We mould low-priced bath and pool toys and sell them under our customers' labels. They want a radio-controlled blue whale that swims, dives and spouts.

1. We need 100,000 a year. It is a cheap toy, so every piece and every minute at the bench counts.
2. It may be at most 220 mm long, 100 mm wide and 40 mm high, and weigh at most 60 g.
3. It must look like a blue whale, blue above with a white throat. The tail must bend at several places and sway as it swims.
4. On command it swims ahead, turns either way, dives fully under and spouts at least 100 mm high. When the dive command ends it comes up by itself, the right way up.
5. It is used in fresh water, in baths and paddling pools up to 0.5 m deep.
6. It must obey our present 27 MHz hand transmitter at 8 m.
7. It must run for 10 minutes with everything working and recharge within 45 minutes. It must take our present USB lead, which gives 5 V and ends in a 2.0 x 0.6 mm barrel plug.
8. Everything that turns must stop when the toy is lifted out of the water, with no switch for the child to forget.
9. It must withstand a child's push of 11 N on the tip of a side fin. A pull of 70 N on the tail must not part it. A squeeze of 110 N anywhere on the body must neither break it nor release a piece.
10. Our presses run one material and one colour at a time, and we have no plastic-welding equipment. Assembly is by hand.

## Design

Diving decides the layout, so I start with weight in water. If I seal the whole head, it displaces about 55 cm³: 35 mm of length at 9.5 cm², plus the tapering nose. To sink, it must weigh about 55 g, and some 12 g of tail comes on top. That is about 67 g against a limit of 60 g. So the hull floods, and only one small box inside the head stays dry. Flooded ABS weighs almost nothing in water, so the air in that box only has to carry the motors, the cell and the electronics.

**Getting under with 0.8 g to spare**

I trim the whale to float with about 0.8 g in reserve, or 0.008 N. Moulded boxes vary, so each one is weighed in water. Stainless plates of 11 x 11 x 0.4 mm then go into the keel: none to six of them, three as drawn. Each weighs 0.33 g in water.

A piston that changes the volume would also dive the toy, but it needs a stroke of 10 mm at 10 mm bore, a fourth drive and a sliding seal. The spout needs a pump anyway, and its jet pushes down. I estimate a recoil of 0.017 to 0.021 N at full speed. It tips the nose down by 31 to 48 degrees, and 0.021 x cos 48° still leaves 0.014 N downward, more than the reserve. The propellers then drive the whale further down. For a spout on the surface, the pump is pulsed to about 5,000 rpm.

**Swimming and turning**

A driven tail would look right, but a small motor at 10,000 rpm needs about 55:1 of gearing for three beats a second, and a way to bias the beat for steering. One propeller with a rudder needs a second actuator and a linkage through the wall. Two propellers also take two motors but no linkage, and unequal thrust steers. They sit 15.2 mm apart inside the first tail ring, left- and right-handed, 12 mm across with a pitch of 9 mm.

Direct drive works. At 10,000 rpm (1,047 rad/s) a winding of 2.2 mN m/A makes 2.3 V, and 0.14 A through 10 ohm takes the other 1.4 V of the cell's 3.7 V. The motor gives 2.2 x 0.14 = 0.31 mN m. Its sleeves and the shaft seal take about 0.07, and the propeller needs 0.16. I estimate 0.09 N of thrust from each. The rings behind may cost half of that.

The pump motor, 7 x 12 mm, stands upright over the throat. Its fan runs below the waterline, so it needs no priming. At 12,000 rpm its winding of 1.6 mN m/A and 11 ohm takes 0.15 A and gives 0.24 mN m. Seal and sleeves leave 0.17 of that, and the fan needs 0.16. Water enters through thirteen 1.0 mm holes, finer than the 1.3 mm nozzle. The pump's chamber, riser and nozzle are one piece with the dry box, so there is no joint on the way up that could leak into it.

**Three shafts through one wall**

Magnetic couplings would avoid rubbing seals, but they put at least six small magnets in a child's toy. I use a greased silicone lip on each 0.8 mm shaft. Motor and seal share a small moulded pod, the same for all three drives, and each pod is cemented into the box. The lip points at the water, so depth presses it on.

Without welding equipment, the lid is cemented too. Both its seams, at the rim and round the riser, are filled from outside, where the worker can see them. The box is then sealed for life.

**A tail that bends on moulded pins**

The tail is three rings and a tail stock, swinging 16, 28, 28 and 25 degrees each way. Nothing drives it. Separate hinge pins would add 400,000 pieces a year and cross the propellers' stream. Instead, each section reaches under the next with an upper and a lower tongue, each with a moulded pin. One pin is hooked in and the other snaps over a 30 degree ramp on its back. The front of the pin is straight, so a pull bears square on it.

If upper and lower pin share the 70 N evenly, each takes 35 N. But the flukes lie at z 23, nearer the upper pins. A level pull there puts 70 x 19.9 / 28.9 = 48 N on the upper pin of the second joint. At 1.8 mm, the thickness of the wide tongues, its narrow tongue would see about 41 MPa, and ABS yields near 40. The narrow tongues, at the second and third joints, are therefore 2.2 mm thick. The 48 N then act 1.87 mm off the middle of a section 4.6 x 2.13 mm: 90 N mm over 3.5 mm³ is 26 MPa, and 5 MPa of plain tension makes about 31.

Ring 1 needs large ports in its flanks. They feed the propellers, and they let the ring swing: at 16 degrees a closed wall would come in to 12.8 mm from the middle, while the blade tips reach 13.6 mm. The ports also make this ring the weakest section.

**Making it**

At 100,000 a year, all hard plastic is injection moulded, mostly ABS with walls of 1.0 to 1.4 mm and 0.6 to 1 degree of draft. Since we mould one colour at a time, the blue top and the white jaw meet along the mouth line, which is also where the top's mould parts. The propellers are polypropylene and the fan is acetal. Seals and charging plug are compression-moulded silicone. The water contacts are cold headed brass, and the ballast and trim plates are stamped.

The fins are separate, with root flanges cemented in the jaw and backed by the head top. With 11 N near the tip, the worst section sees 11 x 21 = 231 N mm over about 18 mm³, or 13 MPa in bending. The swept tip also twists it, which makes about 15 MPa together.

**Inside the box**

The cell is a bought 90 mAh pouch, 20 x 12 x 6 mm, over a steel ballast plate. One board carries receiver, controller, motor bridges and charger. Two contacts in the belly close through the water and switch the supply on. The aerial is a wire under the lid. No lead leaves the box or crosses a joint.

Leads are soldered and crimped on the bench and end in five plugs pressed in from above. The pump's plug is of another series, with a 1.0 mm pitch against 1.2 mm, so it cannot go into a propeller's header. The two propeller plugs are alike. Swapped, they drive the whale astern, which the test before closing shows.

The order is: contacts, socket and ballast; the three drive units; intake cover, cell, board and plugs; test; lid; leak test and weighing. The fins and trim plates go into the jaw, then the box, then the top, held by five 2 x 8 screws from below. The charging plug, the rings from the largest down, the tail stock and the flukes follow. For service, ring 1 is sprung off and those screws come out; the box is then changed whole. The intake cover comes off only when the head is open.

**Against the brief**

- Shop: met. Every moulding is one material and one colour, and nothing is welded. Volume: the press and bench hours for 100,000 a year are not worked out yet. Cost: not costed; the pieces and those hours must be priced before release.
- Size: met with the tail straight, 200 x 90 x 35.7 mm against 220 x 100 x 40. Mass: met by estimate at about 50 g against 60, to be weighed.
- Look and bending tail: blue over white, and four free joints; met. Whether and how far it sways as it swims is to be tested; if too little, the two propellers must be pulsed in turn.
- Swimming and turning: to be tested, because of the thrust lost in the rings.
- Diving and rising: 0.014 N against 0.008 N on paper, to be tested. That it rises the right way up, with its ballast below its air, is to be tested too. In sea water the whale floats about 1.3 g lighter, and the jet alone will not take it under.
- Spout: about 150 mm by estimate, to be tested.
- Sealing at 0.5 m and radio at 8 m: to be tested, the radio with your present 27 MHz transmitter, whose code the receiver must match.
- Running time: to be tested. 0.09 Ah / 0.43 A is 12.6 minutes, but at nearly 5 C the cell gives less than its full charge.
- Charging: the socket suits the lead. At 0.2 A the charge takes 27 minutes plus the final taper; to be tested. That is 2.2 C, so I specify a cell rated for 3 C.
- Stopping out of water: the contacts cut the supply without a switch. That a film of water on the wet belly does not keep it on is to be tested.
- Fin push: met in the blade at about 15 MPa, against a yield above 30; the cemented root is to be tested. A fall on to a tip may still break it and leave a sharp edge. The fins are therefore moulded in a high-impact ABS, which costs a little more; before release they must be dropped on their tips as a test.
- Tail pull: met by estimate in the tongues. The narrow ones see about 31 MPa if the flukes are pulled, against a yield near 40. The 2 mm upper pin of the fourth joint sees more: 44 N, 0.6 mm from its foot, bends it at about 34 MPa. The tongues' thickness makes them snap on harder; they, that pin and the flukes' cemented lap are to be tested.
- Squeeze: missed. I estimate that ring 1 lets go of its pins at 43 N and yields at 49 N. The ports add to it, and the buyer must know it. A thicker wall alone is no cure. At 2.1 mm instead of 1.4 the ring would yield at about 49 x 1.5² = 110 N, but to open it past its pins would take about 43 x 1.5³ = 145 N, so it would yield as it is snapped on. Before release the wall round the ports, their size and the bite of the pins must be worked out together, and the ring proved at 110 N; it will be harder to snap on and may let less water through to the propellers. Ring 2 has no ports, yet as a plain hoop squeezed on its flanks it sees about 110 x 15.6 / π = 546 N mm over 6.8 mm³, or 80 MPa: missed too. By the same sum ring 3, with a mean half height of about 12.8 mm, sees about 66 MPa: also missed. The walls of both rings, the tail stock and the head must be worked out for 110 N as well.

The ports also leave the blades within reach of a small finger. A stalled motor takes 0.37 A, so a blade's tip pushes with 2.2 x 0.37 = 0.81 mN m over 6 mm, or 0.14 N. A running tip strikes first, at 1,047 rad/s x 6 mm = 6.3 m/s; that this blow cannot break the skin is to be tested before release.

The model does not yet have the stronger ring 1 that I ask for before release: the wall round its ports is still thin. So are those of rings 2 and 3, at 1.4 mm.

design.py (build123d, millimetres) builds the pieces and their assembly, and ends with product, the parts list, where each made piece names the folder of its shop programs. Part 1 of 2:

FILE: design.py
"""Radio-controlled diving and spouting whale. X runs from the nose to the tail, Z up; the whale's left is -Y."""

import functools
import math
from bisect import bisect
from itertools import accumulate

from build123d import *


WALL = 1.2
JAW_WALL = 1.35
RING_WALL = 1.4
DRAFT = 1
CORE_DRAFT = 0.6  # ribs, bosses and bores
GLUE_GAP = 0.1

# Skin. A row is: x, half width, keel, crown, height of the widest line, fullness above and below it (2 is an ellipse),
# height and half width of the ridge on the back.
BROW = [
    (1.2, 0.7, 26.8, 28.4, 27.6, 2.2, 2, 0, 3),
    (1.7, 2.3, 26.1, 29.0, 27.5, 2.3, 2, 0, 3),
    (3.2, 4.4, 25.0, 29.7, 27.3, 2.4, 2, 0.1, 3),
    (6, 6.7, 23.6, 30.5, 27.0, 2.6, 2, 0.4, 3),
    (10, 8.9, 22.0, 31.2, 26.5, 2.7, 2, 0.8, 3.5),
    (17, 11.9, 20.0, 32.0, 25.7, 2.6, 2, 1.3, 4),
    (23, 14.1, 17.5, 32.7, 24.3, 2.5, 2, 1.8, 4.3),
    (26.5, 15.5, 15.0, 33.6, 22.7, 2.4, 2, 2.6, 5.3),
    (30, 16.8, 12.5, 34.2, 20.5, 2.5, 2, 3.1, 7),
    (37, 17.9, 8.0, 34.0, 17.2, 2.8, 2, 2.4, 11.5),
    (45, 17.1, 6.0, 33.8, 15.0, 2.6, 2, 0.9, 13),
    (53, 16.9, 3.5, 33.9, 12.8, 2.5, 2, 0.5, 10),
    (65, 17.2, 3.0, 34.3, 12.5, 2.35, 2, 0.6, 7),
    (82, 17.1, 3.0, 35.0, 12.5, 2.15, 2, 0.6, 6),
]
THROAT = [
    (0, 0.7, 25.4, 27.0, 26.2, 2.5, 2, 0, 1),
    (0.4, 2.1, 24.3, 28.8, 26.2, 2.8, 2, 0, 1),
    (1.5, 3.9, 22.8, 30.0, 26.1, 3, 2, 0, 1),
    (4.3, 6.5, 20.2, 31.4, 25.5, 3, 1.9, 0, 1),
    (10, 9.7, 15.6, 32.5, 24.4, 2.9, 1.8, 0, 1),
    (17, 12.6, 11.0, 33.0, 23.0, 2.8, 1.7, 0, 1),
    (23, 14.8, 7.4, 33.0, 21.5, 2.7, 1.65, 0, 1),
    (30, 17.2, 4.3, 32.5, 19.2, 2.6, 1.65, 0, 1),
    (37, 18.1, 2.2, 32.5, 16.8, 2.5, 1.75, 0, 1),
    (45, 17.3, 0.9, 32.5, 14.7, 2.5, 1.95, 0, 1),
    (53, 16.9, 0.3, 33.4, 12.8, 2.5, 2.15, 0, 1),
    (65, 17.2, 0, 33.7, 12.5, 2.35, 2.35, 0, 1),
    (82, 17.1, 0.3, 34.4, 12.5, 2.15, 2.4, 0, 1),
]
GULLET = [  # the jaw's room lies one wall inside this; it opens upward behind the lip
    (0.3, 0.7, 26.0, 31, 28.6, 2, 2.4, 0, 1),
    (1.5, 3.3, 22.8, 32, 28.5, 2, 2.5, 0, 1),
    (4.3, 5.9, 20.2, 32, 28.3, 2, 2.5, 0, 1),
    (10, 9.2, 15.6, 32, 27.9, 2, 2.2, 0, 1),
    (17, 12.2, 11.0, 32, 27.2, 2, 2.0, 0, 1),
    (23, 14.6, 7.4, 31, 26.3, 2, 1.88, 0, 1),
    (30, 17.1, 4.3, 29, 23.4, 2, 1.82, 0, 1),
    (37, 18.1, 2.2, 26, 19.8, 2, 1.88, 0, 1),
    (45, 17.2, 0.9, 25, 18.6, 2, 2.15, 0, 1),
    (53, 16.9, 0.3, 22, 15.4, 2, 2.4, 0, 1),
    (65, 17.2, 0, 21, 14.6, 2, 2.55, 0, 1),
    (82, 17.1, 0.3, 21, 14.6, 2, 2.6, 0, 1),
]
SEAM_Z = 14
MOUTH = [(-3, 28.2), (10, 27.4), (18, 26.6), (24, 25.6), (28, 24.1), (32, 21.6), (36, 19.4), (40, 18.4), (44, 17.6), (47.5, 15.4), (51.5, SEAM_Z)]
HEAD_LENGTH = 80

# Tail links; x counts from each link's own front pivot.
RINGS = [
    [(-5, 17.0, 0.3, 35.0, 13, 2.15, 2.4, 0.6, 6), (8, 16.7, 0.7, 34.75, 13.5, 2.1, 2.35, 0.8, 6), (23, 16.1, 1.3, 34.45, 14.5, 2.05, 2.3, 1.0, 6)],
    [(-5, 15.0, 1.5, 34.4, 15, 2, 2.3, 1.0, 5.5), (8, 14.6, 2.7, 34.0, 16, 1.95, 2.2, 1.1, 5.5), (23, 13.6, 4.7, 33.4, 17.3, 1.95, 2.1, 1.1, 5)],
    [(-5, 12.7, 4.9, 33.4, 17.7, 1.95, 2.1, 0.9, 5), (8, 11.6, 7.0, 32.7, 19.0, 2, 2.05, 0.7, 4.5), (23, 9.8, 9.5, 31.8, 20.4, 2.05, 2, 0.5, 4)],
    [(-5, 9.7, 10.1, 31.8, 20.8, 2.05, 1.95, 0.4, 4), (5.5, 7.9, 13.0, 30.3, 21.8, 2.1, 1.9, 0.3, 3), (13.5, 5.9, 15.9, 28.6, 22.6, 2.1, 1.85, 0.2, 3),
     (20.5, 3.9, 18.7, 26.9, 23.2, 2.1, 1.9, 0, 3), (25.5, 2.2, 21.0, 25.6, 23.5, 2, 2, 0, 3), (27.5, 1.0, 22.3, 24.7, 23.5, 2, 2, 0, 3)],
]
# Dorsal fin: x, half width and height of its crest, which blends into the back.
DORSAL = [(0.5, 2.0, 33.7), (3, 2.4, 34.3), (6, 3.0, 34.8), (10, 3.6, 35.4), (14, 3.7, 35.7), (16, 3.5, 35.4), (17.3, 3.1, 34.6), (18.5, 2.6, 33.8), (20, 2.0, 33.1)]
DORSAL_FOOT = 32.3
# Fin and fluke rows: y, leading edge, trailing edge, height, thickness.
FIN = [(17, 51.2, 67.8, SEAM_Z, 4.8), (18, 52.9, 66.3, 13.8, 4.2), (19.5, 54.3, 65.9, 13.3, 3.9), (22, 55.6, 67.3, 12.3, 3.6), (25.5, 56.5, 70.4, 11, 3.1), (31, 59, 71.8, 9, 2.7),
       (36, 62.8, 73.9, 7.6, 2.4), (40, 67.2, 76.7, 6.7, 2.1), (43, 72.4, 79.2, 6.1, 1.9), (44.5, 75.8, 79.6, 5.9, 1.6), (45, 77.6, 79.2, 5.9, 1.0)]
FLUKE = [(0, 16.5, 35.0, 23.2, 3.6), (2, 17.1, 36.6, 23.2, 3.6), (4, 17.8, 37.5, 23.1, 3.5), (10, 20.6, 37.9, 22.3, 3.2), (17, 23.7, 37.8, 21, 2.8), (24, 27.9, 38.7, 19.9, 2.4),
         (28.5, 32.0, 40.1, 19.6, 2.2), (31, 35.2, 40.5, 19.7, 2.0), (32, 37.0, 40.2, 19.8, 1.7), (32.3, 38.0, 39.6, 19.8, 1.0)]
FLUKE_FRONT = 18.7
BLADE_FULLNESS = 2.8

# Tail joints J1 to J4
REACH = 4  # from a link's rear rim to the next pivot
LINKS = (24.5, 25.5, 25.5)
SWING = (16, 28, 28, 25)  # each way, until the swept flank meets the rim ahead
POSE = (-15, -27, -27, 0)
HEADING = 90
SIDE_GAP = 4.7
NOSE_RUN = 2.2  # where a link's rounded front meets its flanks
PINS = (3.2, 2.6, 2.6, 2)
PIN_PLAY, END_PLAY, PIN_BITES = 0.3, 0.2, (1.3, 1.2, 1.2, 0.8)
PIN_LAND, PIN_LEAD_IN = 0.4, 30  # a pin is straight in front; behind, it is straight for this depth in its eye, and then a ramp of that angle
MOUTH_RAMP = (1.2, 0.7)  # length and height of the lead-in under a link's nose
CEILINGS = (32.8, 31.6, 30.5, 28.5)  # flats that hold the eyes
FLOORS = (2.2, 3.9, 7.8, 13.9)
TONGUE_WS, TONGUE_TS = (6.4, 4.6, 4.6, 6.2), (1.8, 2.2, 2.2, 1.8)  # the narrow tongues are thicker, for a pull on the flukes
GUSSET_L, GUSSET_T = 7, 1.2
SOCKET_DEPTH = 1.5  # blind upper eyes of J2 and J3
PORT_X, PORT_W, PORT_ZS = 9.8, 12.4, (-3, 17.5)
PORT_SILL, PORT_R = 5.5, 3.5  # the ports reach under the belly, as far in as the sill
WINDOW = [(6.8, 17.4), (6.8, 27.6), (17.3, 23.6), (15, 19.6)]
WINDOW_R = 1.6
TANG_XS, TANG_W, TANG_Z, TANG_T = (18.7, 33.2), 8.2, 23.4, 1.7  # a half lap under the flukes
FLUKE_PIN_X, FLUKE_PIN_D, FLUKE_PIN_H = 30.3, 2, 1.1
FLUKE_NOTCH = [(14, 5.9), (20.5, 4.05), (25.5, 2.35), (27.7, 1.1)]

# Head
VENTS = ((30.4, 1.6), (74.2, 1.5))  # x, diameter: air leaves the flooded head here
NOSTRIL_AT, NOSTRIL_SPLAY, NOSTRIL_LENGTH, NOSTRIL_RS, NOSTRIL_FLOOR = (33.0, 1.2), 20, 2.7, (0.65, 0.95), 33.0
NOZZLE_X, NOZZLE_TOP, NOZZLE_D, NOZZLE_BORE = 40, 35, 4, 1.3
EYE_AT, EYE_TILT = (38, 15.55, 26.35), 34
EYE_D, EYE_H, EYE_BEVEL = 2.8, 0.9, 0.3
EYE_STEM_D, EYE_STEM_L = 1.6, 2
LIP_END, LIP_STEPS = 37, ((SEAM_Z, 0.3), (36, 0.65))  # the step that runs round the chin under the lip; height and depth, for its draft
# Pleats: x and degrees below the widest line, where each starts and where it ends.
PLEATS = [(30, 7, 40, 9), (27, 12, 41, 17), (25, 18, 42, 25), (21, 24, 43, 33), (17, 29, 43, 41), (13, 35, 43, 49), (9, 42, 42, 57), (9, 55, 42, 65), (9, 68, 42, 74), (14, 81, 44, 83)]
PLEAT_DEPTH, PLEAT_FLANK = 0.35, 30
FIN_FLANGE_Y, FIN_FLANGE_T, FIN_FLANGE_LAP, FIN_FLANGE_ZS = 15.3, 1.1, 1.4, (9.6, 17.3)  # cemented in the jaw, and backed by the top
SCREW_D, SCREW_L, SCREW_HEAD_D, SCREW_PILOT = 2, 8, 3.8, 1.65
SCREWS = [(11, 0, 20.5, 30.2), (26, 10.4, 16.8, 27.6), (26, -10.4, 16.8, 27.6), (47, 11.9, 13.6, 27.6), (47, -11.9, 13.6, 27.6)]  # x, y, seat, top of the boss
BOSS_D, BOSS_SOCKET = 4.0, 0.8
BLEED_W, BLEED_H = 1.4, 2.6  # lets the air out of each counterbore
SEAM_LIP_XS, SEAM_LIP_YS, SEAM_LIP_H = (71.5, 78), (14.7, 15.65), 1.8  # keeps the shells in line behind the fins
RIB_T, RIB_XS, RIB_Y = 1.0, (58, 69), 2.4
PAD, PAD_SQUEEZE = (5, 7, 1.5), 0.5  # foam under each pair of ribs takes up the tolerances
CRADLE_X = 77
# Each sealed box is weighed in water, and gets none to six plates of 0.33 g in the keel, which leave the whale 0.8 g of reserve buoyancy
TRIM_X, TRIM_Z, TRIM, TRIM_R, TRIM_COUNT = 51.5, 2.7, (11, 11, 0.4), 1.5, 3
PLUG_D, PLUG_BARB_D, PLUG_ZS, PLUG_BARB_Z, PLUG_BEAD = 7, 8.2, (0.2, 1.1), 1.7, 0.2
PLUG_TAB, SCOOP = (3, 6.2), (8, 5, 8.8)  # width and reach of the tab; width, start and end of the room for a finger nail
STRAP_W, ANCHOR_X, ANCHOR_D, ANCHOR_HEAD_D, ANCHOR_Z = 2.4, 60.2, 2, 3.4, 2.4  # ties the plug to the jaw
STRAP_PLAY, STRAP_PAD_START = 0.25, PLUG_BARB_D / 2 + 0.5  # the strap's groove is open from the plug's hole to the pad that roofs it

# Dry box
BOX_WALL = 1.1
BAY = [(44.5, 7.8), (50.7, 7.8), (55.2, 13.4), (78.8, 13.4)]  # half of its plan
BAY_REAR = BAY[-1][0]
BOX_FLOOR, DECK_Z, DECK_T, BOX_TOP = 5.3, 17.8, 1.2, 31
BILGE_HALF = 11
ROOF_ARCH = (14.6, 14)  # half axes of the lid's vault
ROOF = [(20, 26.7), (39.1, BOX_TOP), (76, BOX_TOP), (84, 27.6)]  # the lid, seen from the side
FENCE_T, FENCE_H = 0.9, 1.1
PUMP_X, PUMP_BAY_R = 32.5, 5.8
VOLUTE_R, VOLUTE_TAIL_R, VOLUTE_WALL, VOLUTE_Z = 5.6, 2, 0.95, 8
RISER_BORE, RISER_COLLAR_D, RISER_COLLAR_Z = 2, 6.2, 28
COVER_T, COVER_LIP, COVER_GRIP = 1.0, 1.4, 0.03
STRAINER_D, STRAINER_PITCH, STRAINER_HOLES = 1, 1.9, 6  # finer than the nozzle
INTAKE_R, COLLAR_Z, KEEPER_Y, KEEPER_W = 7.9, 6.9, 6.3, 3
CHARGE_X, WELL_D, WELL_BORE, WELL_Z = 71, 8.6, 6.4, 2.6
JACK_D, JACK_L, JACK_FLANGE_D, JACK_PLUG_D = 4.5, 6.5, 6, 2
JACK_TAG_Y, JACK_TAG_H = 1.3, 1.5
CONTACT_X, CONTACT_Y, CONTACT_BOSS_D, CONTACT_BOSS_Z = 63, 8.8, 4, 2.2
CONTACT_D, CONTACT_L, CONTACT_HEAD_D, CONTACT_HEAD_H = 2, 5.2, 3, 1.8
CONTACT_CUP = (1, 1.2)  # diameter and depth: takes the lead
BALLAST_X, BALLAST, BALLAST_R = 54, (15, 10, 0.8), 1.5
CELL_X, CELL, TAPE_T = 56.3, (20, 12, 6), 0.5
BOARD_X, BOARD_Z, BOARD_T = 64, 18.2, 0.8
BOARD = [(-15.5, 6.2), (-12.2, 6.2), (-7.8, 11.7), (13, 11.7)]  # half of its outline
POST_AT, POST_D, POST_PIN_D, BOARD_HOLE_D = (58, 9), 3.2, 1.7, 2
LEAD_D, LEAD_PITCH, LEAD_BEND = 0.6, 1.2, 2
# Keyed 1.2 mm connectors, 2 A, plugged from above (JST ACH): poles, place on the board, and the way in which the leads leave.
HEADERS = {"cell": (3, -12.5, -2.7, 180), "left motor": (2, 8.5, -7.3, 270), "right motor": (2, 8.5, 7.3, 90), "belly": (4, 0.6, 7.3, 90)}
HEADER_XS, HEADER_H, HEADER_WALL, HEADER_GRIP = (-2, 2.3), 1.4, 0.5, 0.04
# The pump has a series of its own, so that its plug fits no other header: keyed 1.0 mm, 1 A, leads upward (JST SH)
PUMP_HEADER_AT, PUMP_HEADER = (-12.5, 2.85), (4, 2.9, 4.25)
PUMP_PLUG, PUMP_PLUG_TOP, PUMP_PLUG_PITCH = (3, 2.8, 5), 6.3, 1
PUMP_PLUG_KEY = (0.3, 0.6)  # height and width of a rib at each end, off the middle
PUMP_LEAD_YS = ((1.9, 4.5), (0.7, 3.3))  # each lead at the motor's back, and beside the riser
NOTCH_DEPTH, NOTCH_R = 1.4, 0.6  # the leads come up past the board's edge
AERIAL_AT, AERIAL_Z = (-8, 4.7), 26.5  # a loop between two holes of the board
LEAD_ZS = (14.5, 15.4)  # along and across the cell

# Drives
MOTOR_D, DRIVE_MOTOR_L, PUMP_MOTOR_L = 7, 16.5, 12
SHAFT_D, DRIVE_SHAFT_L, PUMP_SHAFT_L = 0.8, 6.3, 5.2
HUB_BORE = 0.7  # across the flats of a square: the shaft crushes them into its corners, and the hub is hardly stretched
SEAL_D, SEAL_T, SEAL_RIM, SEAL_WEB = 5, 1.6, 0.8, 0.5
SEAL_LIP_D, SEAL_LIP_T, SEAL_LIP_Z = 0.65, 0.3, 1.3
GLAND_D, GLAND_L = 4.7, 1.8  # squeezes the seal's rim alone
POD_D, POD_FLANGE_D, POD_FLANGE_T, POD_SPIGOT = 9, 10.6, 1, 1.5
POD_SEAT, POD_END, POD_NOSE_D = 3.6, 1.2, 6.6  # from the flange's back to the motor's face; end wall
POD_LENGTH = POD_SEAT + GLAND_L + POD_END
STERN_TUBE_D, STERN_TUBE_L = 11.2, 6.5
ROTOR_GAP = 0.3  # set with a shim as the rotor is pressed on
PROP_Y, PROP_Z = 7.6, 11.4
PROP_D, PROP_PITCH, PROP_HUB_D, PROP_HUB_L, PROP_BLADE_T = 12, 9, 2.8, 4.6, 0.8
PROP_CHORDS = [(0.9, 1.9), (2, 2.9), (3.4, 4.1), (4.8, 4.0), (5.6, 2.8), (PROP_D / 2, 1.0)]  # radius, width seen along the shaft
FAN_D, FAN_H, FAN_T, FAN_HUB_D, FAN_VANES = 10.4, 2.5, 0.9, 2.6, 5


# ---------------------------------------------------------------- flowing shapes

def row_on(rows, share):
    """The row that lies that share of the way along curves which pass through the given rows and never overshoot them."""
    steps = [math.hypot(b[0] - a[0], max(abs(v - u) for u, v in zip(a[1:4], b[1:4]))) for a, b in zip(rows, rows[1:])]
    rates = [[(v - u) / h for u, v in zip(a, b)] for a, b, h in zip(rows, rows[1:], steps)]
    slopes = [rates[0], *([2 * p * q / (p + q) if p * q > 0 else 0 for p, q in zip(a, b)] for a, b in zip(rates, rates[1:])), rates[-1]]
    ends = [0, *accumulate(steps)]
    k = min(bisect(ends, share * ends[-1]), len(steps)) - 1
    h = steps[k]
    t = (share * ends[-1] - ends[k]) / h
    return tuple((1 + 2 * t) * (1 - t) ** 2 * a + t * (1 - t) ** 2 * h * p + t * t * (3 - 2 * t) * b + t * t * (t - 1) * h * q for a, b, p, q in zip(rows[k], rows[k + 1], slopes[k], slopes[k + 1]))


def even(rows, count):
    return [row_on(rows, k / (count - 1)) for k in range(count)]


def row_at(rows, x):
    low, high = 0, 1
    for _ in range(24):
        middle = (low + high) / 2
        low, high = (middle, high) if row_on(rows, middle)[0] < x else (low, middle)
    return row_on(rows, low)


def inset(rows, wall):
    """Rows one wall inside the given ones, as far as there is room."""
    inner = []
    for k, row in enumerate(rows):
        a, b = rows[max(k - 1, 0)], rows[min(k + 1, len(rows) - 1)]
        half, keel, crown = (wall * math.hypot(1, (b[i] - a[i]) / (b[0] - a[0])) for i in (1, 2, 3))
        inner.append((row[0], row[1] - half, row[2] + keel, row[3] - crown, *row[4:8], row[8] - wall / 2))
    return [r for r in inner if min(r[1], r[3] - r[4], r[4] - r[2]) > 0.9]


def skin_point(row, angle):
    """y and z of a row's outline, from -90 degrees at the keel to 90 at the crown."""
    _, half, keel, crown, mid, above, below, ridge, ridge_half = row[:9]
    c, s = math.cos(math.radians(angle)), math.sin(math.radians(angle))
    power = above if s > 0 else below
    r = (abs(c) ** power + abs(s) ** power) ** (-1 / power)
    y = half * r * c
    if s <= 0:
        return y, mid + (mid - keel) * r * s
    return y, mid + (crown - ridge - mid) * r * s + ridge * math.cos(math.pi / 2 * min(y / min(ridge_half, half), 1)) ** 2


def section(row, points):
    fine = [Vector(row[0], *skin_point(row, k / 2 - 90)) for k in range(361)]
    run = [0, *accumulate((b - a).length for a, b in zip(fine, fine[1:]))]
    spots = [(bisect(run, s := run[-1] * k / points) - 1, s) for k in range(1, points)]
    side = [fine[i] + (fine[i + 1] - fine[i]) * ((s - run[i]) / (run[i + 1] - run[i])) for i, s in spots]
    loop = [fine[0], *side, fine[-1], *(Vector(p.X, -p.Y, p.Z) for p in reversed(side))]
    shift = Vector(0, row[9] if len(row) > 9 else 0, 0)
    return Wire([Edge.make_spline([p + shift for p in loop], periodic=True, parameters=list(range(len(loop) + 1)))])


def lofted(rows, points=22):
    return Solid.make_loft([section(row, points) for row in rows])


def blade_section(y, front, back, z, thickness):
    row = (y, (back - front) / 2, z - thickness / 2, z + thickness / 2, z, BLADE_FULLNESS, BLADE_FULLNESS, 0, 1, -(front + back) / 2)
    return Plane.XY.rotated((0, 0, 90)) * section(row, 20)


def blade(rows, count):
    """A fin or fluke that reaches out along +Y."""
    return Solid.make_loft([blade_section(*row) for row in even(rows, count)])


@functools.cache
def brow(wall=0):
    rows = even(BROW, 42)
    return lofted(inset(rows, wall) if wall else rows, 26)


@functools.cache
def throat():
    return lofted(even(THROAT, 36))


@functools.cache
def gullet(wall):
    return lofted(inset(even(GULLET, 30), wall), 18)


@functools.cache
def link_skin(k, wall=0):
    rows = even(RINGS[k], 5 if k < 3 else 14)
    return lofted(inset(rows, wall) if wall else rows, 24)


def below_mouth(lift=0):
    """All that lies under the seam between the head's shells."""
    with BuildPart() as under:
        with BuildSketch(Plane.XZ):
            with BuildLine():
                line = Spline(*[(x, z + lift) for x, z in MOUTH], tangents=((1, -0.06), (1, 0)))
                Polyline(line @ 1, (130, SEAM_Z + lift), (130, -40), (-40, -40), (-40, MOUTH[0][1] + lift), line @ 0)
            make_face()
        extrude(amount=60, both=True)
    return under.part


def rim_plane(way):
    """The rear rim of the upper (1) or lower (-1) head shell, drafted from the seam."""
    return Plane((HEAD_LENGTH, 0, SEAM_Z), x_dir=(0, 1, 0), z_dir=(1, 0, way * math.tan(math.radians(DRAFT))))


def pleat(start, first, end, last):
    """Cutter for one groove of the throat; both its faces look down, out of the mould."""
    wires = []
    for k in range(10):
        row, angle = row_at(THROAT, start + (end - start) * k / 9), first + (last - first) * k / 9
        here, ahead = (Vector(row[0], *skin_point(row, -a)) for a in (angle, angle + 1))
        down = (ahead - here).normalized()
        out = Vector(0, -down.Z, down.Y)
        facing = math.degrees(math.atan2(-out.Z, out.Y))
        lower, upper = math.radians(max(facing - PLEAT_FLANK, 3)), math.radians(facing + PLEAT_FLANK + 20)
        root = here - out * (min(PLEAT_DEPTH, math.sin(math.radians(facing) - lower)) if 0 < k < 9 else -0.15)
        low, high = Vector(0, -math.sin(lower), -math.cos(lower)), Vector(0, math.sin(upper), math.cos(upper))
        wires.append(Wire.make_polygon([root, root + low * 1.5, root + out * 1.5, root + high * 0.9]))
    return Solid.make_loft(wires)


def lip_step():
    """Cutter for the step under the lip; its ledge looks up, toward the core, and it runs out at the corner of the mouth."""
    rows, end = [row for row in even(THROAT, 36)[1:] if row[0] < LIP_END - 3], row_at(THROAT, LIP_END)
    outlines = []
    for z, step in LIP_STEPS:
        side = [*((row[0] + step * (1 - row[0] / LIP_END), row[1] - step * min(row[0] / 3, 1), z) for row in rows), (LIP_END + 1, end[1] + 0.9 - step, z)]
        points = [*((x, -y, z) for x, y, z in reversed(side)), (step - 0.1, 0, z), *side]
        rim = Edge.make_spline(points, parameters=list(range(len(points))))
        outlines.append(Wire([rim, Edge.make_line(rim @ 1, rim @ 0)]))
    with BuildPart() as cutter:
        with BuildSketch(Plane.XZ):
            with BuildLine():
                ledge = Spline((-2, THROAT[0][4] + 0.5), *[(row[0], row[4] + 0.3) for row in rows[2::3]], (LIP_END, end[4] + 0.3))
                Polyline(ledge @ 1, (LIP_END, 35), (-2, 35), ledge @ 0)
            make_face()
        extrude(amount=25, both=True)
        add(Solid.make_loft(outlines, ruled=True), mode=Mode.SUBTRACT)
    return cutter.part


def mirrored(half):
    return [*half, *((x, -y) for x, y in reversed(half))]


# ---------------------------------------------------------------- tail joints

def web(rim, joint, way, skin):
    """Hangs a tongue from the crown (1) or stands it on the keel (-1)."""
    inner = (CEILINGS if way > 0 else FLOORS)[joint] - way * (END_PLAY + TONGUE_TS[joint])
    root = skin - way * 0.9
    return Solid.make_box(WALL, TONGUE_WS[joint], abs(root - inner), Plane((rim - WALL, -TONGUE_WS[joint] / 2, min(root, inner))))


def gusset(rim, joint, way, skin):
    """Braces a ring's tongue against its crown (1) or keel (-1)."""
    inner = (CEILINGS if way > 0 else FLOORS)[joint] - way * (END_PLAY + TONGUE_TS[joint])
    with BuildPart() as rib:
        with BuildSketch(Plane.XZ):
            Polygon(*[(rim - WALL, inner), (rim - WALL, skin), (rim - WALL - GUSSET_L, skin), (rim - WALL - GUSSET_L, skin - way * WALL / 2)][::way], align=None)
        extrude(amount=GUSSET_T / 2, both=True)
    return rib.part


def tongue(rim, joint, way):
    """Reaches under the next link's skin. A pull bears square on its straight pin; only the pin's back has a ramp, to snap the link on."""
    face, pivot, pin_r = (CEILINGS if way > 0 else FLOORS)[joint] - way * END_PLAY, rim + REACH, PINS[joint] / 2
    tip, pin_h, thick = pivot + pin_r + 0.9, END_PLAY + PIN_BITES[joint], TONGUE_TS[joint]
    with BuildPart() as piece:
        with BuildSketch(Plane.XZ):
            thin = (tip - rim) * math.tan(math.radians(DRAFT))
            Polygon((rim - WALL, face), (tip, face), (tip, face - way * (thick - thin)), (rim, face - way * thick), (rim - WALL, face - way * thick), align=None)
        extrude(amount=TONGUE_WS[joint] / 2, both=True)
        fillet(piece.edges().filter_by(Axis.Z).group_by(Axis.X)[-1], 1.8)
        with BuildSketch(Plane.XY.offset(face)):
            with Locations((pivot, 0)):
                Circle(pin_r)
        extrude(amount=way * pin_h)
        with BuildSketch(Plane.XZ):
            heel, run = face + way * (END_PLAY + PIN_LAND), 1 / math.tan(math.radians(PIN_LEAD_IN))
            Polygon((pivot + pin_r + 0.1 * run, heel - way * 0.1), (pivot + pin_r + 0.1 * run, heel + way), (pivot + pin_r - run, heel + way), align=None)
        extrude(amount=pin_r + 1, both=True, mode=Mode.SUBTRACT)
    return piece.part


def ahead_of(k):
    """All that lies ahead of a link's front rim: a round nose, flanks swept back by the swing, square cheeks."""
    sin, cos = math.sin(math.radians(SWING[k])), math.cos(math.radians(SWING[k]))
    flank = lambda run: (run * sin - REACH * cos, run * cos + REACH * sin)
    nose, cheek = flank(NOSE_RUN), flank((SIDE_GAP - REACH + REACH * cos) / sin)
    with BuildPart() as ahead:
        with BuildSketch(Plane.XY.offset(-30)):
            with BuildLine():
                ThreePointArc(nose, (NOSE_RUN * sin / (1 + cos) - REACH, 0), (nose[0], -nose[1]))
                Polyline(*mirrored([nose, cheek, (cheek[0], 60), (-40, 60)]))
            make_face()
        extrude(amount=100)
    return ahead.part


def between_flats(k):
    """The space between a link's ceiling and floor, drafted for the core."""
    slope = math.tan(math.radians(CORE_DRAFT))
    with BuildPart() as space:
        with BuildSketch(Plane.XZ):
            Polygon(*[(x, CEILINGS[k] - x * slope) for x in (-8, 40)], *[(x, FLOORS[k] + x * slope) for x in (40, -8)], align=None)
        extrude(amount=25, both=True)
    return space.part


def mouth_ramps(k):
    """Lead-ins that lift a link's nose on to the pins."""
    length, height = MOUTH_RAMP
    nose = NOSE_RUN * math.tan(math.radians(SWING[k] / 2)) - REACH
    with BuildPart() as ramps:
        with BuildSketch(Plane.XZ):
            side = [(nose + 2 * length, -height), (nose - length, 2 * height)]
            Polygon(*[(x, CEILINGS[k] + h) for x, h in side], *[(x, FLOORS[k] - h) for x, h in reversed(side)], align=None)
        extrude(amount=PINS[k] / 2 + PIN_PLAY, both=True)
    return ramps.part


def eyes_of(k):
    """Cutters for the upper and the lower eye of a link."""
    r, blind = (PINS[k] + PIN_PLAY) / 2, k in (1, 2)
    upper = Solid.make_cylinder(r, 1 + (SOCKET_DEPTH if blind else 6), Plane.XY.offset(CEILINGS[k] - 1))
    return upper, Solid.make_cylinder(r, 7, Plane.XY.offset(FLOORS[k] - 6))


def link(k):
    """A hollow tail link with its eyes; the three rings also carry the next joint's tongues."""
    with BuildPart() as shell:
        add(link_skin(k))
        add(link_skin(k, RING_WALL) & between_flats(k), mode=Mode.SUBTRACT)
        add(ahead_of(k), mode=Mode.SUBTRACT)
        add([mouth_ramps(k), *eyes_of(k)], mode=Mode.SUBTRACT)
        if k < len(LINKS):
            rim = LINKS[k] - REACH
            split(bisect_by=Plane.YZ.offset(rim), keep=Keep.BOTTOM)
            _, _, keel, crown, *_ = row_at(RINGS[k], rim)
            for way, skin in ((1, crown), (-1, keel)):
                add((web(rim, k + 1, way, skin) + gusset(rim, k + 1, way, skin)) & link_skin(k, WALL / 2))
                add(tongue(rim, k + 1, way))
    return shell.part


def port(side):
    """An arch in the flank that runs on under the belly, with round corners at the sill."""
    with BuildPart() as cutter:
        with BuildSketch(Plane.XZ.offset(-side * 18)):
            with Locations((PORT_X, PORT_ZS[1] - PORT_W / 2)):
                Circle(PORT_W / 2)
                Rectangle(PORT_W, PORT_ZS[1] - PORT_W / 2 - PORT_ZS[0], align=(Align.CENTER, Align.MAX))
        extrude(amount=side * (18 - PORT_SILL), taper=DRAFT)
        sill = cutter.faces().sort_by(Axis.Y)[0 if side > 0 else -1]
        fillet(sill.edges().sort_by(Axis.Z)[1:], PORT_R)
    return cutter.part


def window(side, end=12):
    with BuildPart() as cutter:
        with BuildSketch(Plane.XZ) as outline:
            Polygon(*reversed(WINDOW), align=None)
            fillet(outline.vertices().sort_by(Axis.X)[2:], WINDOW_R)
            fillet(outline.vertices().sort_by(Axis.X)[:2], 0.5)
        extrude(amount=end, taper=-DRAFT)
    return cutter.part if side < 0 else cutter.part.mirror(Plane.XZ)


def make_ring_1():
    with BuildPart() as ring:
        add(link(0))
        add([port(1), port(-1)], mode=Mode.SUBTRACT)  # pass water, and clear the blades as the ring swings
    return ring.part


def make_ring_2():
    with BuildPart() as ring:
        add(link(1))
        crest = [(x, half, DORSAL_FOOT - 0.6, top, DORSAL_FOOT - 0.3, 2, 2, top - DORSAL_FOOT, half) for x, half, top in DORSAL]
        add(lofted(even(crest, 16), 16) - link_skin(1, WALL / 2))
    return ring.part


def make_ring_3():
    return link(2)


def tang_outline(gap=0):
    with BuildSketch() as outline:
        with Locations((TANG_XS[0] - 10 * gap, 0)):
            Rectangle(TANG_XS[1] - TANG_XS[0] + 11 * gap, TANG_W + 2 * gap, align=(Align.MIN, Align.CENTER))
        fillet(outline.vertices().group_by(Axis.X)[-1], 3.5 + gap)
    return outline.sketch


def make_tail_stock():
    with BuildPart() as stock:
        add(link(3))
        add([window(1), window(-1)], mode=Mode.SUBTRACT)
        add(extrude_from(tang_outline(), TANG_Z, -TANG_T) - link_skin(3, WALL / 2))
        with Locations((FLUKE_PIN_X, 0, TANG_Z)):
            Cylinder(FLUKE_PIN_D / 2 - GLUE_GAP, FLUKE_PIN_H, align=(Align.CENTER, Align.CENTER, Align.MIN))
        chamfer(stock.edges().filter_by(GeomType.CIRCLE).filter_by_position(Axis.Z, TANG_Z + FLUKE_PIN_H - 0.01, TANG_Z + FLUKE_PIN_H + 0.01).sort_by(Axis.X)[-1], 0.3)
    return stock.part


def extrude_from(outline, z, amount, taper=0):
    with BuildPart() as prism:
        with BuildSketch(Plane.XY.offset(z)):
            add(outline)
        extrude(amount=amount, taper=taper)
    return prism.part


def make_flukes():
    with BuildPart() as flukes:
        add(blade(FLUKE, 22))
        mirror(about=Plane.XZ)
        split(bisect_by=Plane.YZ.offset(FLUKE_FRONT))
        with BuildSketch(Plane.XY.offset(20)):  # embraces the stock's tip
            Polygon(*reversed(mirrored(FLUKE_NOTCH)), align=None)
            with Locations((FLUKE_PIN_X, 0)):
                Circle(FLUKE_PIN_D / 2)
        extrude(amount=10, mode=Mode.SUBTRACT)
        add(extrude_from(tang_outline(GLUE_GAP), TANG_Z, -4), mode=Mode.SUBTRACT)
    return flukes.part


# ---------------------------------------------------------------- head

def eye_plane(side):
    """Z is the stem, straight across the head; the eye's face leans toward this plane's Y."""
    return Plane((EYE_AT[0], side * EYE_AT[1], EYE_AT[2]), x_dir=(-side, 0, 0), z_dir=(0, side, 0))


def eye_face():
    return Plane.XY.rotated((-EYE_TILT, 0, 0))


def eye_stem(d):
    return Solid.make_cylinder(d / 2, EYE_STEM_L + 1, Plane.XY.offset(-EYE_STEM_L)).split(eye_face(), Keep.BOTTOM)


def eye_socket(side):
    seat = Solid.make_cone(EYE_D / 2 - EYE_BEVEL, EYE_D / 2 - EYE_BEVEL + 1, 1, eye_face())
    return eye_plane(side) * (seat + eye_stem(EYE_STEM_D + 2 * GLUE_GAP))


def fin_flange(inward=0, grow=0):
    """The plate at the right fin's root, drafted both ways from the seam."""
    _, front, back, *_ = FIN[0]
    with BuildPart() as flange:
        with BuildSketch(Plane.XY.offset(SEAM_Z)) as plan:
            with Locations(((front + back) / 2, FIN_FLANGE_Y + grow)):
                Rectangle(back - front + 2 * (FIN_FLANGE_LAP + grow), FIN_FLANGE_T + grow + inward, align=(Align.CENTER, Align.MAX))
        extrude(plan.sketch, FIN_FLANGE_ZS[1] + 2 * grow - SEAM_Z, taper=CORE_DRAFT)
        extrude(plan.sketch, FIN_FLANGE_ZS[0] - 2 * grow - SEAM_Z, taper=CORE_DRAFT)
    return flange.part


def fin_seats(way):
    """Thicken the upper (1) or lower (-1) shell behind the flanges."""
    _, front, back, *_ = FIN[0]
    with BuildSketch() as plan:
        with Locations(*[((front + back) / 2, side * (FIN_FLANGE_Y + GLUE_GAP + 0.32)) for side in (1, -1)]):
            Rectangle(back - front + 2 * FIN_FLANGE_LAP, 0.6)
    seats = extrude_from(plan.sketch, SEAM_Z, way * (8 if way > 0 else 5), -CORE_DRAFT)
    return seats & brow(WALL / 2) if way > 0 else seats


def fin_notches():
    _, front, back, z, thickness = FIN[0]
    notch = Solid.extrude(Face(blade_section(FIN_FLANGE_Y - 1, front - GLUE_GAP, back + GLUE_GAP, z, thickness + 2 * GLUE_GAP)), (0, 4, 0))
    right = [notch, fin_flange(1, GLUE_GAP)]
    return [*right, *(cutter.mirror(Plane.XZ) for cutter in right)]


def post(x, y, tip, root, d):
    """A drafted boss of diameter d at its tip; a negative d is a bore of that size at its floor."""
    grow = abs(root - tip) * math.tan(math.radians(CORE_DRAFT))
    return Solid.make_cone(abs(d) / 2, abs(d) / 2 + grow, abs(root - tip), Plane((x, y, tip), x_dir=(1, 0, 0), z_dir=(0, 0, root - tip)))


def nostrils():
    with BuildPart() as pair:
        with BuildSketch(Plane.XY.offset(NOSTRIL_FLOOR)):
            with Locations(Pos(*NOSTRIL_AT) * Rot(0, 0, NOSTRIL_SPLAY)):
                add(teardrop(*NOSTRIL_RS, NOSTRIL_LENGTH))
            mirror(about=Plane.XZ)
        extrude(amount=3, dir=(0, 0, 1))
    return pair.part


def make_head_top():
    with BuildSketch() as pilot:
        Circle(SCREW_PILOT / 2)
    with BuildPart() as top:
        add(brow())
        add(brow(WALL), mode=Mode.SUBTRACT)
        add(below_mouth(), mode=Mode.SUBTRACT)
        add(web(HEAD_LENGTH, 0, 1, row_at(BROW, HEAD_LENGTH)[3]))
        split(bisect_by=rim_plane(1), keep=Keep.BOTTOM)
        add(tongue(HEAD_LENGTH, 0, 1))
        for x, y, seat, root in SCREWS:
            boss = post(x, y, seat + WALL, root + 4, BOSS_D)  # its flat tip seats on the floor of the jaw's socket
            add([boss & brow(WALL / 2), boss & below_mouth()])
            add(extrude_from(pilot.sketch.moved(Pos(x, y)), seat + WALL, root - 1 - seat - WALL, CORE_DRAFT), mode=Mode.SUBTRACT)
        with BuildSketch(Plane.XY.offset(BOX_TOP + PAD[2] - PAD_SQUEEZE), mode=Mode.PRIVATE) as feet:  # hold the dry box down; air passes between them
            with Locations(*[(x, side * RIB_Y) for x in RIB_XS for side in (1, -1)]):
                Rectangle(PAD[0] + 1, RIB_T)
        add(extrude(feet.sketch, 4, taper=-CORE_DRAFT, mode=Mode.PRIVATE) & brow(WALL / 2))
        add(Solid.make_box(NOSTRIL_LENGTH + 8, 10, 3, Plane((NOSTRIL_AT[0] - 4.5, -5, NOSTRIL_FLOOR - 1))) & brow(WALL / 2))  # floor of the nostrils
        add(nostrils(), mode=Mode.SUBTRACT)
        add(fin_seats(1) - below_mouth())
        with BuildSketch(Plane.XY.offset(BOX_TOP - 0.5)):
            for x, d in (*VENTS, (NOZZLE_X, NOZZLE_D + 0.4)):
                with Locations((x, 0)):
                    Circle(d / 2)
        extrude(amount=6, mode=Mode.SUBTRACT)
        add([eye_socket(1), eye_socket(-1), *fin_notches()], mode=Mode.SUBTRACT)
    return top.part


def teardrop(first, second, length):
    """Two circles along X and their common tangents."""
    sin = (first - second) / length
    cos = math.sqrt(1 - sin * sin)
    with BuildSketch() as drop:
        with BuildLine():
            ThreePointArc((first * sin, first * cos), (-first, 0), (first * sin, -first * cos))
            ThreePointArc((length + second * sin, second * cos), (length + second, 0), (length + second * sin, -second * cos))
            for side in (1, -1):
                Line((first * sin, side * first * cos), (length + second * sin, side * second * cos))
        make_face()
    return drop.sketch


def counterbores():
    return [post(x, y, seat, -2, -(SCREW_HEAD_D + 0.3)) for x, y, seat, _ in SCREWS]


def intake():
    """The opening in the throat; a keeper on each side lies under the intake cover."""
    with BuildSketch() as keepers:
        with Locations(*[(PUMP_X + KEEPER_W / 2, side * (KEEPER_Y + 2)) for side in (1, -1)]):
            Rectangle(KEEPER_W, 4)
    return post(PUMP_X, 0, VOLUTE_Z + 3, 0, -2 * INTAKE_R) - extrude_from(keepers.sketch, COLLAR_Z, -8, CORE_DRAFT)


def keel_ribs():
    """Carry the dry box. Four of them fence the trim plates in, and their corners stay open for the air."""
    length, width, _ = TRIM
    with BuildSketch() as ribs:
        with Locations((TRIM_X, 0)):
            with GridLocations(length + RIB_T + 0.5, 0, 2, 1):
                Rectangle(RIB_T, width - 5)
            with GridLocations(0, width + RIB_T + 0.5, 1, 2):
                Rectangle(length - 5, RIB_T)
        with Locations((CRADLE_X, 0)):
            Rectangle(RIB_T, 14)
    with BuildSketch() as seats:
        with Locations((TRIM_X + 1, 0)):
            with GridLocations(0, width / 3, 1, 2):
                Rectangle(length - 1, RIB_T + 0.2)
    return extrude_from(ribs.sketch, BOX_FLOOR, -BOX_FLOOR, -CORE_DRAFT) + extrude_from(seats.sketch, TRIM_Z, -TRIM_Z, -CORE_DRAFT)


def seam_lips():
    (front, back), (inner, outer) = SEAM_LIP_XS, SEAM_LIP_YS
    with BuildPart() as lips:
        with BuildSketch(Plane.YZ.offset(front)):
            Polygon((inner - 0.1, 8), (outer, 8), (outer + 0.7, SEAM_Z - 2), (outer + 0.7, SEAM_Z), (outer, SEAM_Z), (outer - 0.03, SEAM_Z + SEAM_LIP_H - 0.4),
                    (outer - 0.3, SEAM_Z + SEAM_LIP_H), (inner, SEAM_Z + SEAM_LIP_H), align=None)
            mirror(about=Plane.YZ)
        extrude(amount=back - front)
        with BuildSketch(Plane.XY.offset(7)):
            with Locations((front + 0.1, 0)):
                Rectangle(back - front - 0.2, 40, align=(Align.MIN, Align.CENTER))
        extrude(amount=10, taper=DRAFT, mode=Mode.INTERSECT)
    return lips.part


def make_jaw():
    with BuildPart() as jaw:
        add(throat())
        chin = Plane((gullet(JAW_WALL).bounding_box().min.X + 0.05, 0, MOUTH[0][1]), z_dir=(1, 0, math.tan(math.radians(2 * DRAFT))))
        add(gullet(JAW_WALL).split(chin), mode=Mode.SUBTRACT)
        add(below_mouth(), mode=Mode.INTERSECT)
        add(web(HEAD_LENGTH, 0, -1, row_at(THROAT, HEAD_LENGTH)[2]))
        split(bisect_by=rim_plane(-1), keep=Keep.BOTTOM)
        add(tongue(HEAD_LENGTH, 0, -1))
        inside = gullet(JAW_WALL * 0.6)
        for x, y, seat, _ in SCREWS:
            add(post(x, y, seat + WALL + BOSS_SOCKET, 0, BOSS_D + 2.3) & inside)
        add(post(PUMP_X, 0, COLLAR_Z, 0, 2 * (INTAKE_R + 1)) & inside)
        add(keel_ribs() & inside)
        for side in (1, -1):  # locate the dry box by its contacts' bosses
            add(post(CONTACT_X, side * CONTACT_Y, BOX_FLOOR - 0.8, 0, CONTACT_BOSS_D + 2.3) & inside)
        add(extrude_from(Pos(CHARGE_X, 0) * strap_outline(1.2, STRAP_PAD_START), ANCHOR_Z, -ANCHOR_Z) & inside)
        add(extrude_from(Pos(TRIM_X, 0) * trim_outline(0.15), TRIM_Z, 1), mode=Mode.SUBTRACT)
        add([fin_seats(-1), seam_lips()])
        pleats = [pleat(*p) for p in PLEATS]
        add([lip_step(), *pleats, *(p.mirror(Plane.XZ) for p in pleats)], mode=Mode.SUBTRACT)
        add(counterbores(), mode=Mode.SUBTRACT)
        for x, y, seat, _ in SCREWS:
            with Locations((x, y, seat + WALL + BOSS_SOCKET)):
                CounterBoreHole(SCREW_D / 2 + 0.2, BOSS_D / 2 + 0.125, BOSS_SOCKET, WALL + BOSS_SOCKET + 1)
            with BuildSketch(Plane.XY.offset(seat - BLEED_H)):
                with Locations((x + BOSS_D / 2 + 0.25, y)):
                    Rectangle(2.7, BLEED_W)
            extrude(amount=BLEED_H + WALL + BOSS_SOCKET + 0.5, taper=-CORE_DRAFT, mode=Mode.SUBTRACT)
        add(intake(), mode=Mode.SUBTRACT)
        add(belly_openings(), mode=Mode.SUBTRACT)
        add(fin_notches(), mode=Mode.SUBTRACT)
    return jaw.part


def belly_openings():
    """For the plug with its tab, strap and anchor, a finger nail, and the water contacts"""
    width, start, end = SCOOP
    with BuildPart() as cutters:
        with BuildSketch(Plane.XY.offset(-1)):
            with Locations((CHARGE_X, 0)):
                add(plug_outline(0.15))
                Rectangle(STRAP_PAD_START, STRAP_W + 2 * STRAP_PLAY, align=(Align.MAX, Align.CENTER))
                with Locations((0, -(start + end) / 2)):
                    RectangleRounded(width, end - start, 1.5)
            with Locations((ANCHOR_X, 0)):
                Circle(ANCHOR_D / 2 + 0.1)
        extrude(amount=BOX_FLOOR - 0.5)
        add(extrude_from(Pos(CHARGE_X, 0) * strap_outline(STRAP_PLAY), PLUG_ZS[1], -2))
        add([post(CONTACT_X, side * CONTACT_Y, -1, BOX_FLOOR - 0.5, CONTACT_BOSS_D + 0.2) for side in (1, -1)])
    return cutters.part


def make_right_fin():
    with BuildPart() as fin:
        add(blade(FIN, 30))
        extrude(fin.faces().sort_by(Axis.Y)[0], FIN[0][0] - FIN_FLANGE_Y + FIN_FLANGE_T / 2)
        add(fin_flange())
    return fin.part


def make_left_fin():
    with BuildPart() as fin:
        add(mirror(make_right_fin(), Plane.XZ, mode=Mode.PRIVATE))
    return fin.part


def make_eye():
    with BuildPart() as eye:
        with BuildSketch(Plane.XZ.rotated((-EYE_TILT, 0, 0))):
            with BuildLine():
                rim = Polyline((0, EYE_H), (0, 0), (EYE_D / 2 - EYE_BEVEL, 0), (EYE_D / 2, EYE_BEVEL))
                TangentArc(rim @ 0, rim @ 1, tangent=(1, 0))
            make_face()
        revolve(axis=Axis((0, 0, 0), eye_face().z_dir))
        add(eye_stem(EYE_STEM_D))
        chamfer(eye.edges().group_by(Axis.Z)[0], 0.3)
    return eye.part


# ---------------------------------------------------------------- dry box

def bay_outline(grow=0, past=0):
    with BuildSketch() as plan:
        Polygon(*reversed(mirrored([*BAY[:-1], (BAY_REAR + past, BAY[-1][1])])), align=None)
        if grow:
            offset(amount=grow, kind=Kind.INTERSECTION)
        fillet(plan.vertices(), 1.6 + grow)
    return plan.sketch


def lid_outline(grow=0):
    with BuildSketch() as plan:
        with BuildLine():
            side = Polyline(*reversed(mirrored([(PUMP_X, PUMP_BAY_R), *BAY])))
            ThreePointArc(side @ 1, (PUMP_X - PUMP_BAY_R, 0), side @ 0)
        make_face()
        if grow:
            offset(amount=grow, kind=Kind.INTERSECTION)
        fillet(plan.vertices().filter_by_position(Axis.X, BAY[1][0] - 2, 100), 1.6 + grow)
    return plan.sketch


def bilge(wall=0):
    """Trims the box to the belly: a flat floor, and 45 degree slopes."""
    z, half = BOX_FLOOR + wall, BILGE_HALF - wall * math.tan(math.radians(22.5))
    with BuildPart() as room:
        with BuildSketch(Plane.YZ):
            Polygon((-half, z), (half, z), (half + 20, z + 20), (-half - 20, z + 20), align=None)
        extrude(amount=100, dir=(1, 0, 0))
    return room.part


def bay_room(wall):
    return extrude_from(bay_outline(-wall), DECK_Z + DECK_T, -16, CORE_DRAFT) & bilge(wall)


def lid_room(wall):
    with BuildPart() as room:
        add(extrude_from(lid_outline(-wall), DECK_Z + DECK_T, 13, CORE_DRAFT))
        with BuildSketch(Plane.YZ):
            with Locations((0, DECK_Z)):
                Ellipse(ROOF_ARCH[0] - wall, ROOF_ARCH[1] - wall)
        extrude(amount=100, mode=Mode.INTERSECT)
        with BuildSketch(Plane.XZ):
            Polygon((ROOF[0][0], 0), (ROOF[-1][0], 0), *[(x, z - wall) for x, z in reversed(ROOF)], align=None)
        extrude(amount=20, both=True, mode=Mode.INTERSECT)
    return room.part


def volute(grow=0):
    return teardrop(VOLUTE_R + grow, VOLUTE_TAIL_R + grow, NOZZLE_X - PUMP_X)

def make_tub():
    deck, floor = DECK_Z + DECK_T, BOX_FLOOR + BOX_WALL
    with BuildPart() as tub:
        add(extrude_from(bay_outline(past=3), deck, -16, CORE_DRAFT) & bilge())
        split(bisect_by=Plane.YZ.offset(BAY_REAR), keep=Keep.BOTTOM)
        with BuildSketch(Plane.YZ.offset(BAY_REAR)):  # stern tubes, which carry the drive pods
            with Locations((PROP_Y, PROP_Z), (-PROP_Y, PROP_Z)):
                Circle(STERN_TUBE_D / 2)
        extrude(amount=STERN_TUBE_L, taper=CORE_DRAFT)
        add(extrude_from(lid_outline(FENCE_T + GLUE_GAP), DECK_Z, DECK_T + FENCE_H))
        add(extrude_from(lid_outline(GLUE_GAP), deck, FENCE_H), mode=Mode.SUBTRACT)
        add(bay_room(BOX_WALL), mode=Mode.SUBTRACT)
        add(extrude_from(Pos(PUMP_X, 0) * volute(VOLUTE_WALL), VOLUTE_Z, DECK_Z - VOLUTE_Z, -CORE_DRAFT))
        add(extrude_from(Pos(PUMP_X, 0) * volute(), VOLUTE_Z, DECK_Z - VOLUTE_Z, CORE_DRAFT), mode=Mode.SUBTRACT)
        add(post(NOZZLE_X, 0, NOZZLE_TOP, deck, NOZZLE_D - 0.1))
        chamfer(tub.edges().group_by(Axis.Z)[-1], 0.4)
        with BuildSketch(Plane.XZ):  # water channel and nozzle
            taper = (NOZZLE_TOP - 2 - DECK_Z) * math.tan(math.radians(CORE_DRAFT))
            half = [(0, DECK_Z), (RISER_BORE / 2, DECK_Z), (RISER_BORE / 2 - taper, NOZZLE_TOP - 2), (NOZZLE_BORE / 2, NOZZLE_TOP - 1.2), (NOZZLE_BORE / 2, NOZZLE_TOP), (0, NOZZLE_TOP)]
            Polygon(*[(NOZZLE_X + r, z) for r, z in half], align=None)
        revolve(axis=Axis((NOZZLE_X, 0, 0), (0, 0, 1)), mode=Mode.SUBTRACT)
        add(post(CHARGE_X, 0, WELL_Z, BOX_FLOOR, WELL_D))
        for side in (1, -1):
            add(post(CONTACT_X, side * CONTACT_Y, CONTACT_BOSS_Z, BOX_FLOOR, CONTACT_BOSS_D))
            add(post(POST_AT[0], side * POST_AT[1], BOARD_Z, floor - 0.5, POST_D) & bay_room(BOX_WALL / 2))
            with Locations((POST_AT[0], side * POST_AT[1], BOARD_Z)):
                Cone(POST_PIN_D / 2, POST_PIN_D / 2 - 0.1, BOARD_T + 0.8, align=(Align.CENTER, Align.CENTER, Align.MIN))
        with BuildSketch(Plane.XY.offset(BOARD_Z)):  # third rest of the board
            with Locations((BAY_REAR - 1.9, 0)):
                Rectangle(2.6, RIB_T)
        extrude(amount=floor - BOARD_Z, taper=-CORE_DRAFT)
        with BuildSketch(Plane.XY.offset(floor)):  # locate the cell, and keep it off the contacts
            with Locations(*[(CONTACT_X, side * (CELL[1] / 2 + 0.65)) for side in (1, -1)]):
                Rectangle(5, RIB_T - 0.05)
        extrude(amount=3.5, taper=CORE_DRAFT)
        with BuildSketch(Plane.XY.offset(WELL_Z)):
            with Locations((CHARGE_X, 0)):
                Circle(WELL_BORE / 2)
        extrude(amount=BOX_FLOOR - WELL_Z, mode=Mode.SUBTRACT)
        with BuildSketch(Plane.XY.offset(CONTACT_BOSS_Z)):
            with Locations((CHARGE_X, 0)):
                Circle(JACK_D / 2 + GLUE_GAP)
            with Locations((CONTACT_X, CONTACT_Y), (CONTACT_X, -CONTACT_Y)):
                Circle(CONTACT_D / 2 + GLUE_GAP / 2)
        extrude(amount=floor - CONTACT_BOSS_Z, taper=-CORE_DRAFT, mode=Mode.SUBTRACT)
        with BuildSketch(Plane.XY.offset(DECK_Z)):
            with Locations((PUMP_X, 0)):
                Circle(POD_D / 2 + GLUE_GAP)
        extrude(amount=DECK_T, mode=Mode.SUBTRACT)
        add(pod_holes(), mode=Mode.SUBTRACT)
    return tub.part


def pod_holes():
    return [Solid.make_cone(POD_D / 2 + GLUE_GAP, POD_D / 2, STERN_TUBE_L + 1.6, Plane((BAY_REAR + STERN_TUBE_L, side * PROP_Y, PROP_Z), z_dir=(-1, 0, 0))) for side in (1, -1)]


def make_lid():
    """Both its glue seams, at the rim and round the riser, are filled from outside, where they can be seen."""
    bore = NOZZLE_D / 2 + GLUE_GAP
    with BuildPart() as lid:
        add(lid_room(0))
        add(lid_room(BOX_WALL), mode=Mode.SUBTRACT)
        add(post(NOZZLE_X, 0, RISER_COLLAR_Z, BOX_TOP - 0.5, RISER_COLLAR_D))
        with BuildSketch(Plane.XZ):  # lead-in below, glue well above
            half = [(0, RISER_COLLAR_Z), (bore + 0.3, RISER_COLLAR_Z), (bore, RISER_COLLAR_Z + 0.5), (bore, BOX_TOP - 0.7), (bore + 0.6, BOX_TOP), (0, BOX_TOP)]
            Polygon(*[(NOZZLE_X + r, z) for r, z in half], align=None)
        revolve(axis=Axis((NOZZLE_X, 0, 0), (0, 0, 1)), mode=Mode.SUBTRACT)
    return lid.part


def make_intake_cover():
    """Pushed on to the pump's chamber, and kept there by the jaw."""
    with BuildPart() as cover:
        add(extrude_from(volute(VOLUTE_WALL + 1), 0, COVER_T + COVER_LIP))
        add(extrude_from(volute(VOLUTE_WALL - COVER_GRIP), COVER_T, COVER_LIP, -CORE_DRAFT), mode=Mode.SUBTRACT)
        add(extrude_from(volute(VOLUTE_WALL - 0.1), COVER_T + COVER_LIP - 0.5, 0.5, -35), mode=Mode.SUBTRACT)
        with BuildSketch():
            Circle(STRAINER_D / 2)
            with PolarLocations(STRAINER_PITCH, STRAINER_HOLES), Locations((0, 0), Vector(STRAINER_PITCH, 0).rotate(Axis.Z, 60)):
                Circle(STRAINER_D / 2)
        extrude(amount=COVER_T, mode=Mode.SUBTRACT)
    return cover.part


def plug_outline(gap=0):
    width, reach = PLUG_TAB
    with BuildSketch() as outline:
        Circle(PLUG_D / 2 + gap)
        RectangleRounded(width + 2 * gap, reach + gap, 1, align=(Align.CENTER, Align.MAX))
    return outline.sketch


def strap_outline(gap=0, start=0):
    with BuildSketch() as outline:
        with Locations((-start, 0)):
            Rectangle(CHARGE_X - ANCHOR_X - start, STRAP_W + 2 * gap, align=(Align.MAX, Align.CENTER))
        with Locations((ANCHOR_X - CHARGE_X, 0)):
            Circle(ANCHOR_HEAD_D / 2 + gap)
    return outline.sketch


def make_plug():
    """Its barb catches behind the jaw's wall. The bead seals only in the last 0.8 of its way in, and so traps little air."""
    bore, neck, barb = WELL_BORE / 2, PLUG_D / 2, PLUG_BARB_D / 2
    bottom, top = PLUG_ZS
    with BuildPart() as plug:
        with BuildSketch(Plane.XY.offset(bottom)):
            add([plug_outline(), strap_outline()])
        extrude(amount=top - bottom)
        with BuildSketch(Plane.XZ):
            Polygon((bore - 1, top), (neck - 0.1, top), (neck - 0.1, PLUG_BARB_Z), (barb, PLUG_BARB_Z), (barb, PLUG_BARB_Z + 0.3), (neck, WELL_Z), (bore, WELL_Z),
                    *[(bore + r, WELL_Z + z) for r, z in ((PLUG_BEAD, 0.2), (PLUG_BEAD, 0.6), (-0.1, 0.9), (-0.3, 1.5), (-0.95, 1.5))], align=None)
        revolve(axis=Axis.Z)
        with BuildSketch(Plane.XZ):  # anchor
            stem, head = ANCHOR_D / 2, ANCHOR_HEAD_D / 2
            half = [(0, top), (stem, top), (stem, ANCHOR_Z), (head, ANCHOR_Z), (head, ANCHOR_Z + 0.5), (stem - 0.2, ANCHOR_Z + 1.8), (0, ANCHOR_Z + 1.8)]
            Polygon(*[(ANCHOR_X - CHARGE_X + r, z) for r, z in half], align=None)
        revolve(axis=Axis((ANCHOR_X - CHARGE_X, 0, 0), (0, 0, 1)))
    return plug.part


def make_contact():
    """Its lead is soldered into the cup on the bench; it is then set in from inside the box."""
    r, head, cup = CONTACT_D / 2, CONTACT_HEAD_D / 2, CONTACT_CUP[0] / 2
    with BuildPart() as contact:
        with BuildSketch(Plane.XZ):
            Polygon((0, -CONTACT_L), (r - 0.3, -CONTACT_L), (r, 0.3 - CONTACT_L), (r, 0), (head, 0), (head, CONTACT_HEAD_H - 0.3), (head - 0.3, CONTACT_HEAD_H),
                    (cup, CONTACT_HEAD_H), (cup, CONTACT_HEAD_H - CONTACT_CUP[1]), (0, CONTACT_HEAD_H - CONTACT_CUP[1]), align=None)
        revolve(axis=Axis.Z)
    return contact.part


def make_slab(length, width, height, radius=0):
    with BuildPart() as slab:
        Box(length, width, height, align=(Align.CENTER, Align.CENTER, Align.MIN))
        if radius:
            fillet(slab.edges().filter_by(Axis.X), radius)
    return slab.part


def make_ballast():
    with BuildPart() as ballast:
        with BuildSketch():
            RectangleRounded(*BALLAST[:2], BALLAST_R)
        extrude(amount=BALLAST[2])
    return ballast.part


def trim_outline(gap=0):
    with BuildSketch() as outline:
        RectangleRounded(TRIM[0] + 2 * gap, TRIM[1] + 2 * gap, TRIM_R + gap)
    return outline.sketch


def make_trim_weight():
    with BuildPart() as plate:
        with BuildSketch():
            add(trim_outline())
        extrude(amount=TRIM[2])
    return plate.part


def board_notches():
    """x of the middle, side and width of each notch."""
    return [(x, math.copysign(1, y), poles * LEAD_PITCH + 0.8) for poles, x, y, way in HEADERS.values() if way != 180]


def make_board():
    with BuildPart() as board:
        with BuildSketch():
            Polygon(*reversed(mirrored(BOARD)), align=None)
            for x, side, width in board_notches():
                with Locations((x, side * BOARD[-1][1])):
                    RectangleRounded(width, 2 * NOTCH_DEPTH, NOTCH_R, mode=Mode.SUBTRACT)
            with Locations(*[(POST_AT[0] - BOARD_X, side * POST_AT[1]) for side in (1, -1)]):
                Circle(BOARD_HOLE_D / 2, mode=Mode.SUBTRACT)
        extrude(amount=BOARD_T)
    return board.part


def make_lead_plug(poles, grip=HEADER_GRIP):
    """JST ACHR housing, with its key on one side; the leads leave along +X. Its crimped contacts are left out"""
    back, front = HEADER_XS
    width = poles * LEAD_PITCH + 0.8 + grip
    with BuildPart() as plug:
        with BuildSketch(Plane.XY.offset(0.2)):
            with Locations((front, 0)):
                Rectangle(front - back - 1, width - 0.6, align=(Align.MAX, Align.CENTER))
            with Locations((front - HEADER_WALL, 0)):
                Rectangle(front - back - 1 - HEADER_WALL, width, align=(Align.MAX, Align.CENTER))
            with Locations((back + 1, LEAD_PITCH / 2)):
                Rectangle(1, 0.6)
        extrude(amount=HEADER_H - 0.2)
    return plug.part


def make_header(poles):
    """JST BM0xB-ACHSS."""
    back, front = HEADER_XS
    with BuildPart() as header:
        with Locations((front, 0, 0)):
            Box(front - back, poles * LEAD_PITCH + 0.8 + 2 * HEADER_WALL, HEADER_H, align=(Align.MAX, Align.CENTER, Align.MIN))
        add(make_lead_plug(poles, 0), mode=Mode.SUBTRACT)
    return header.part
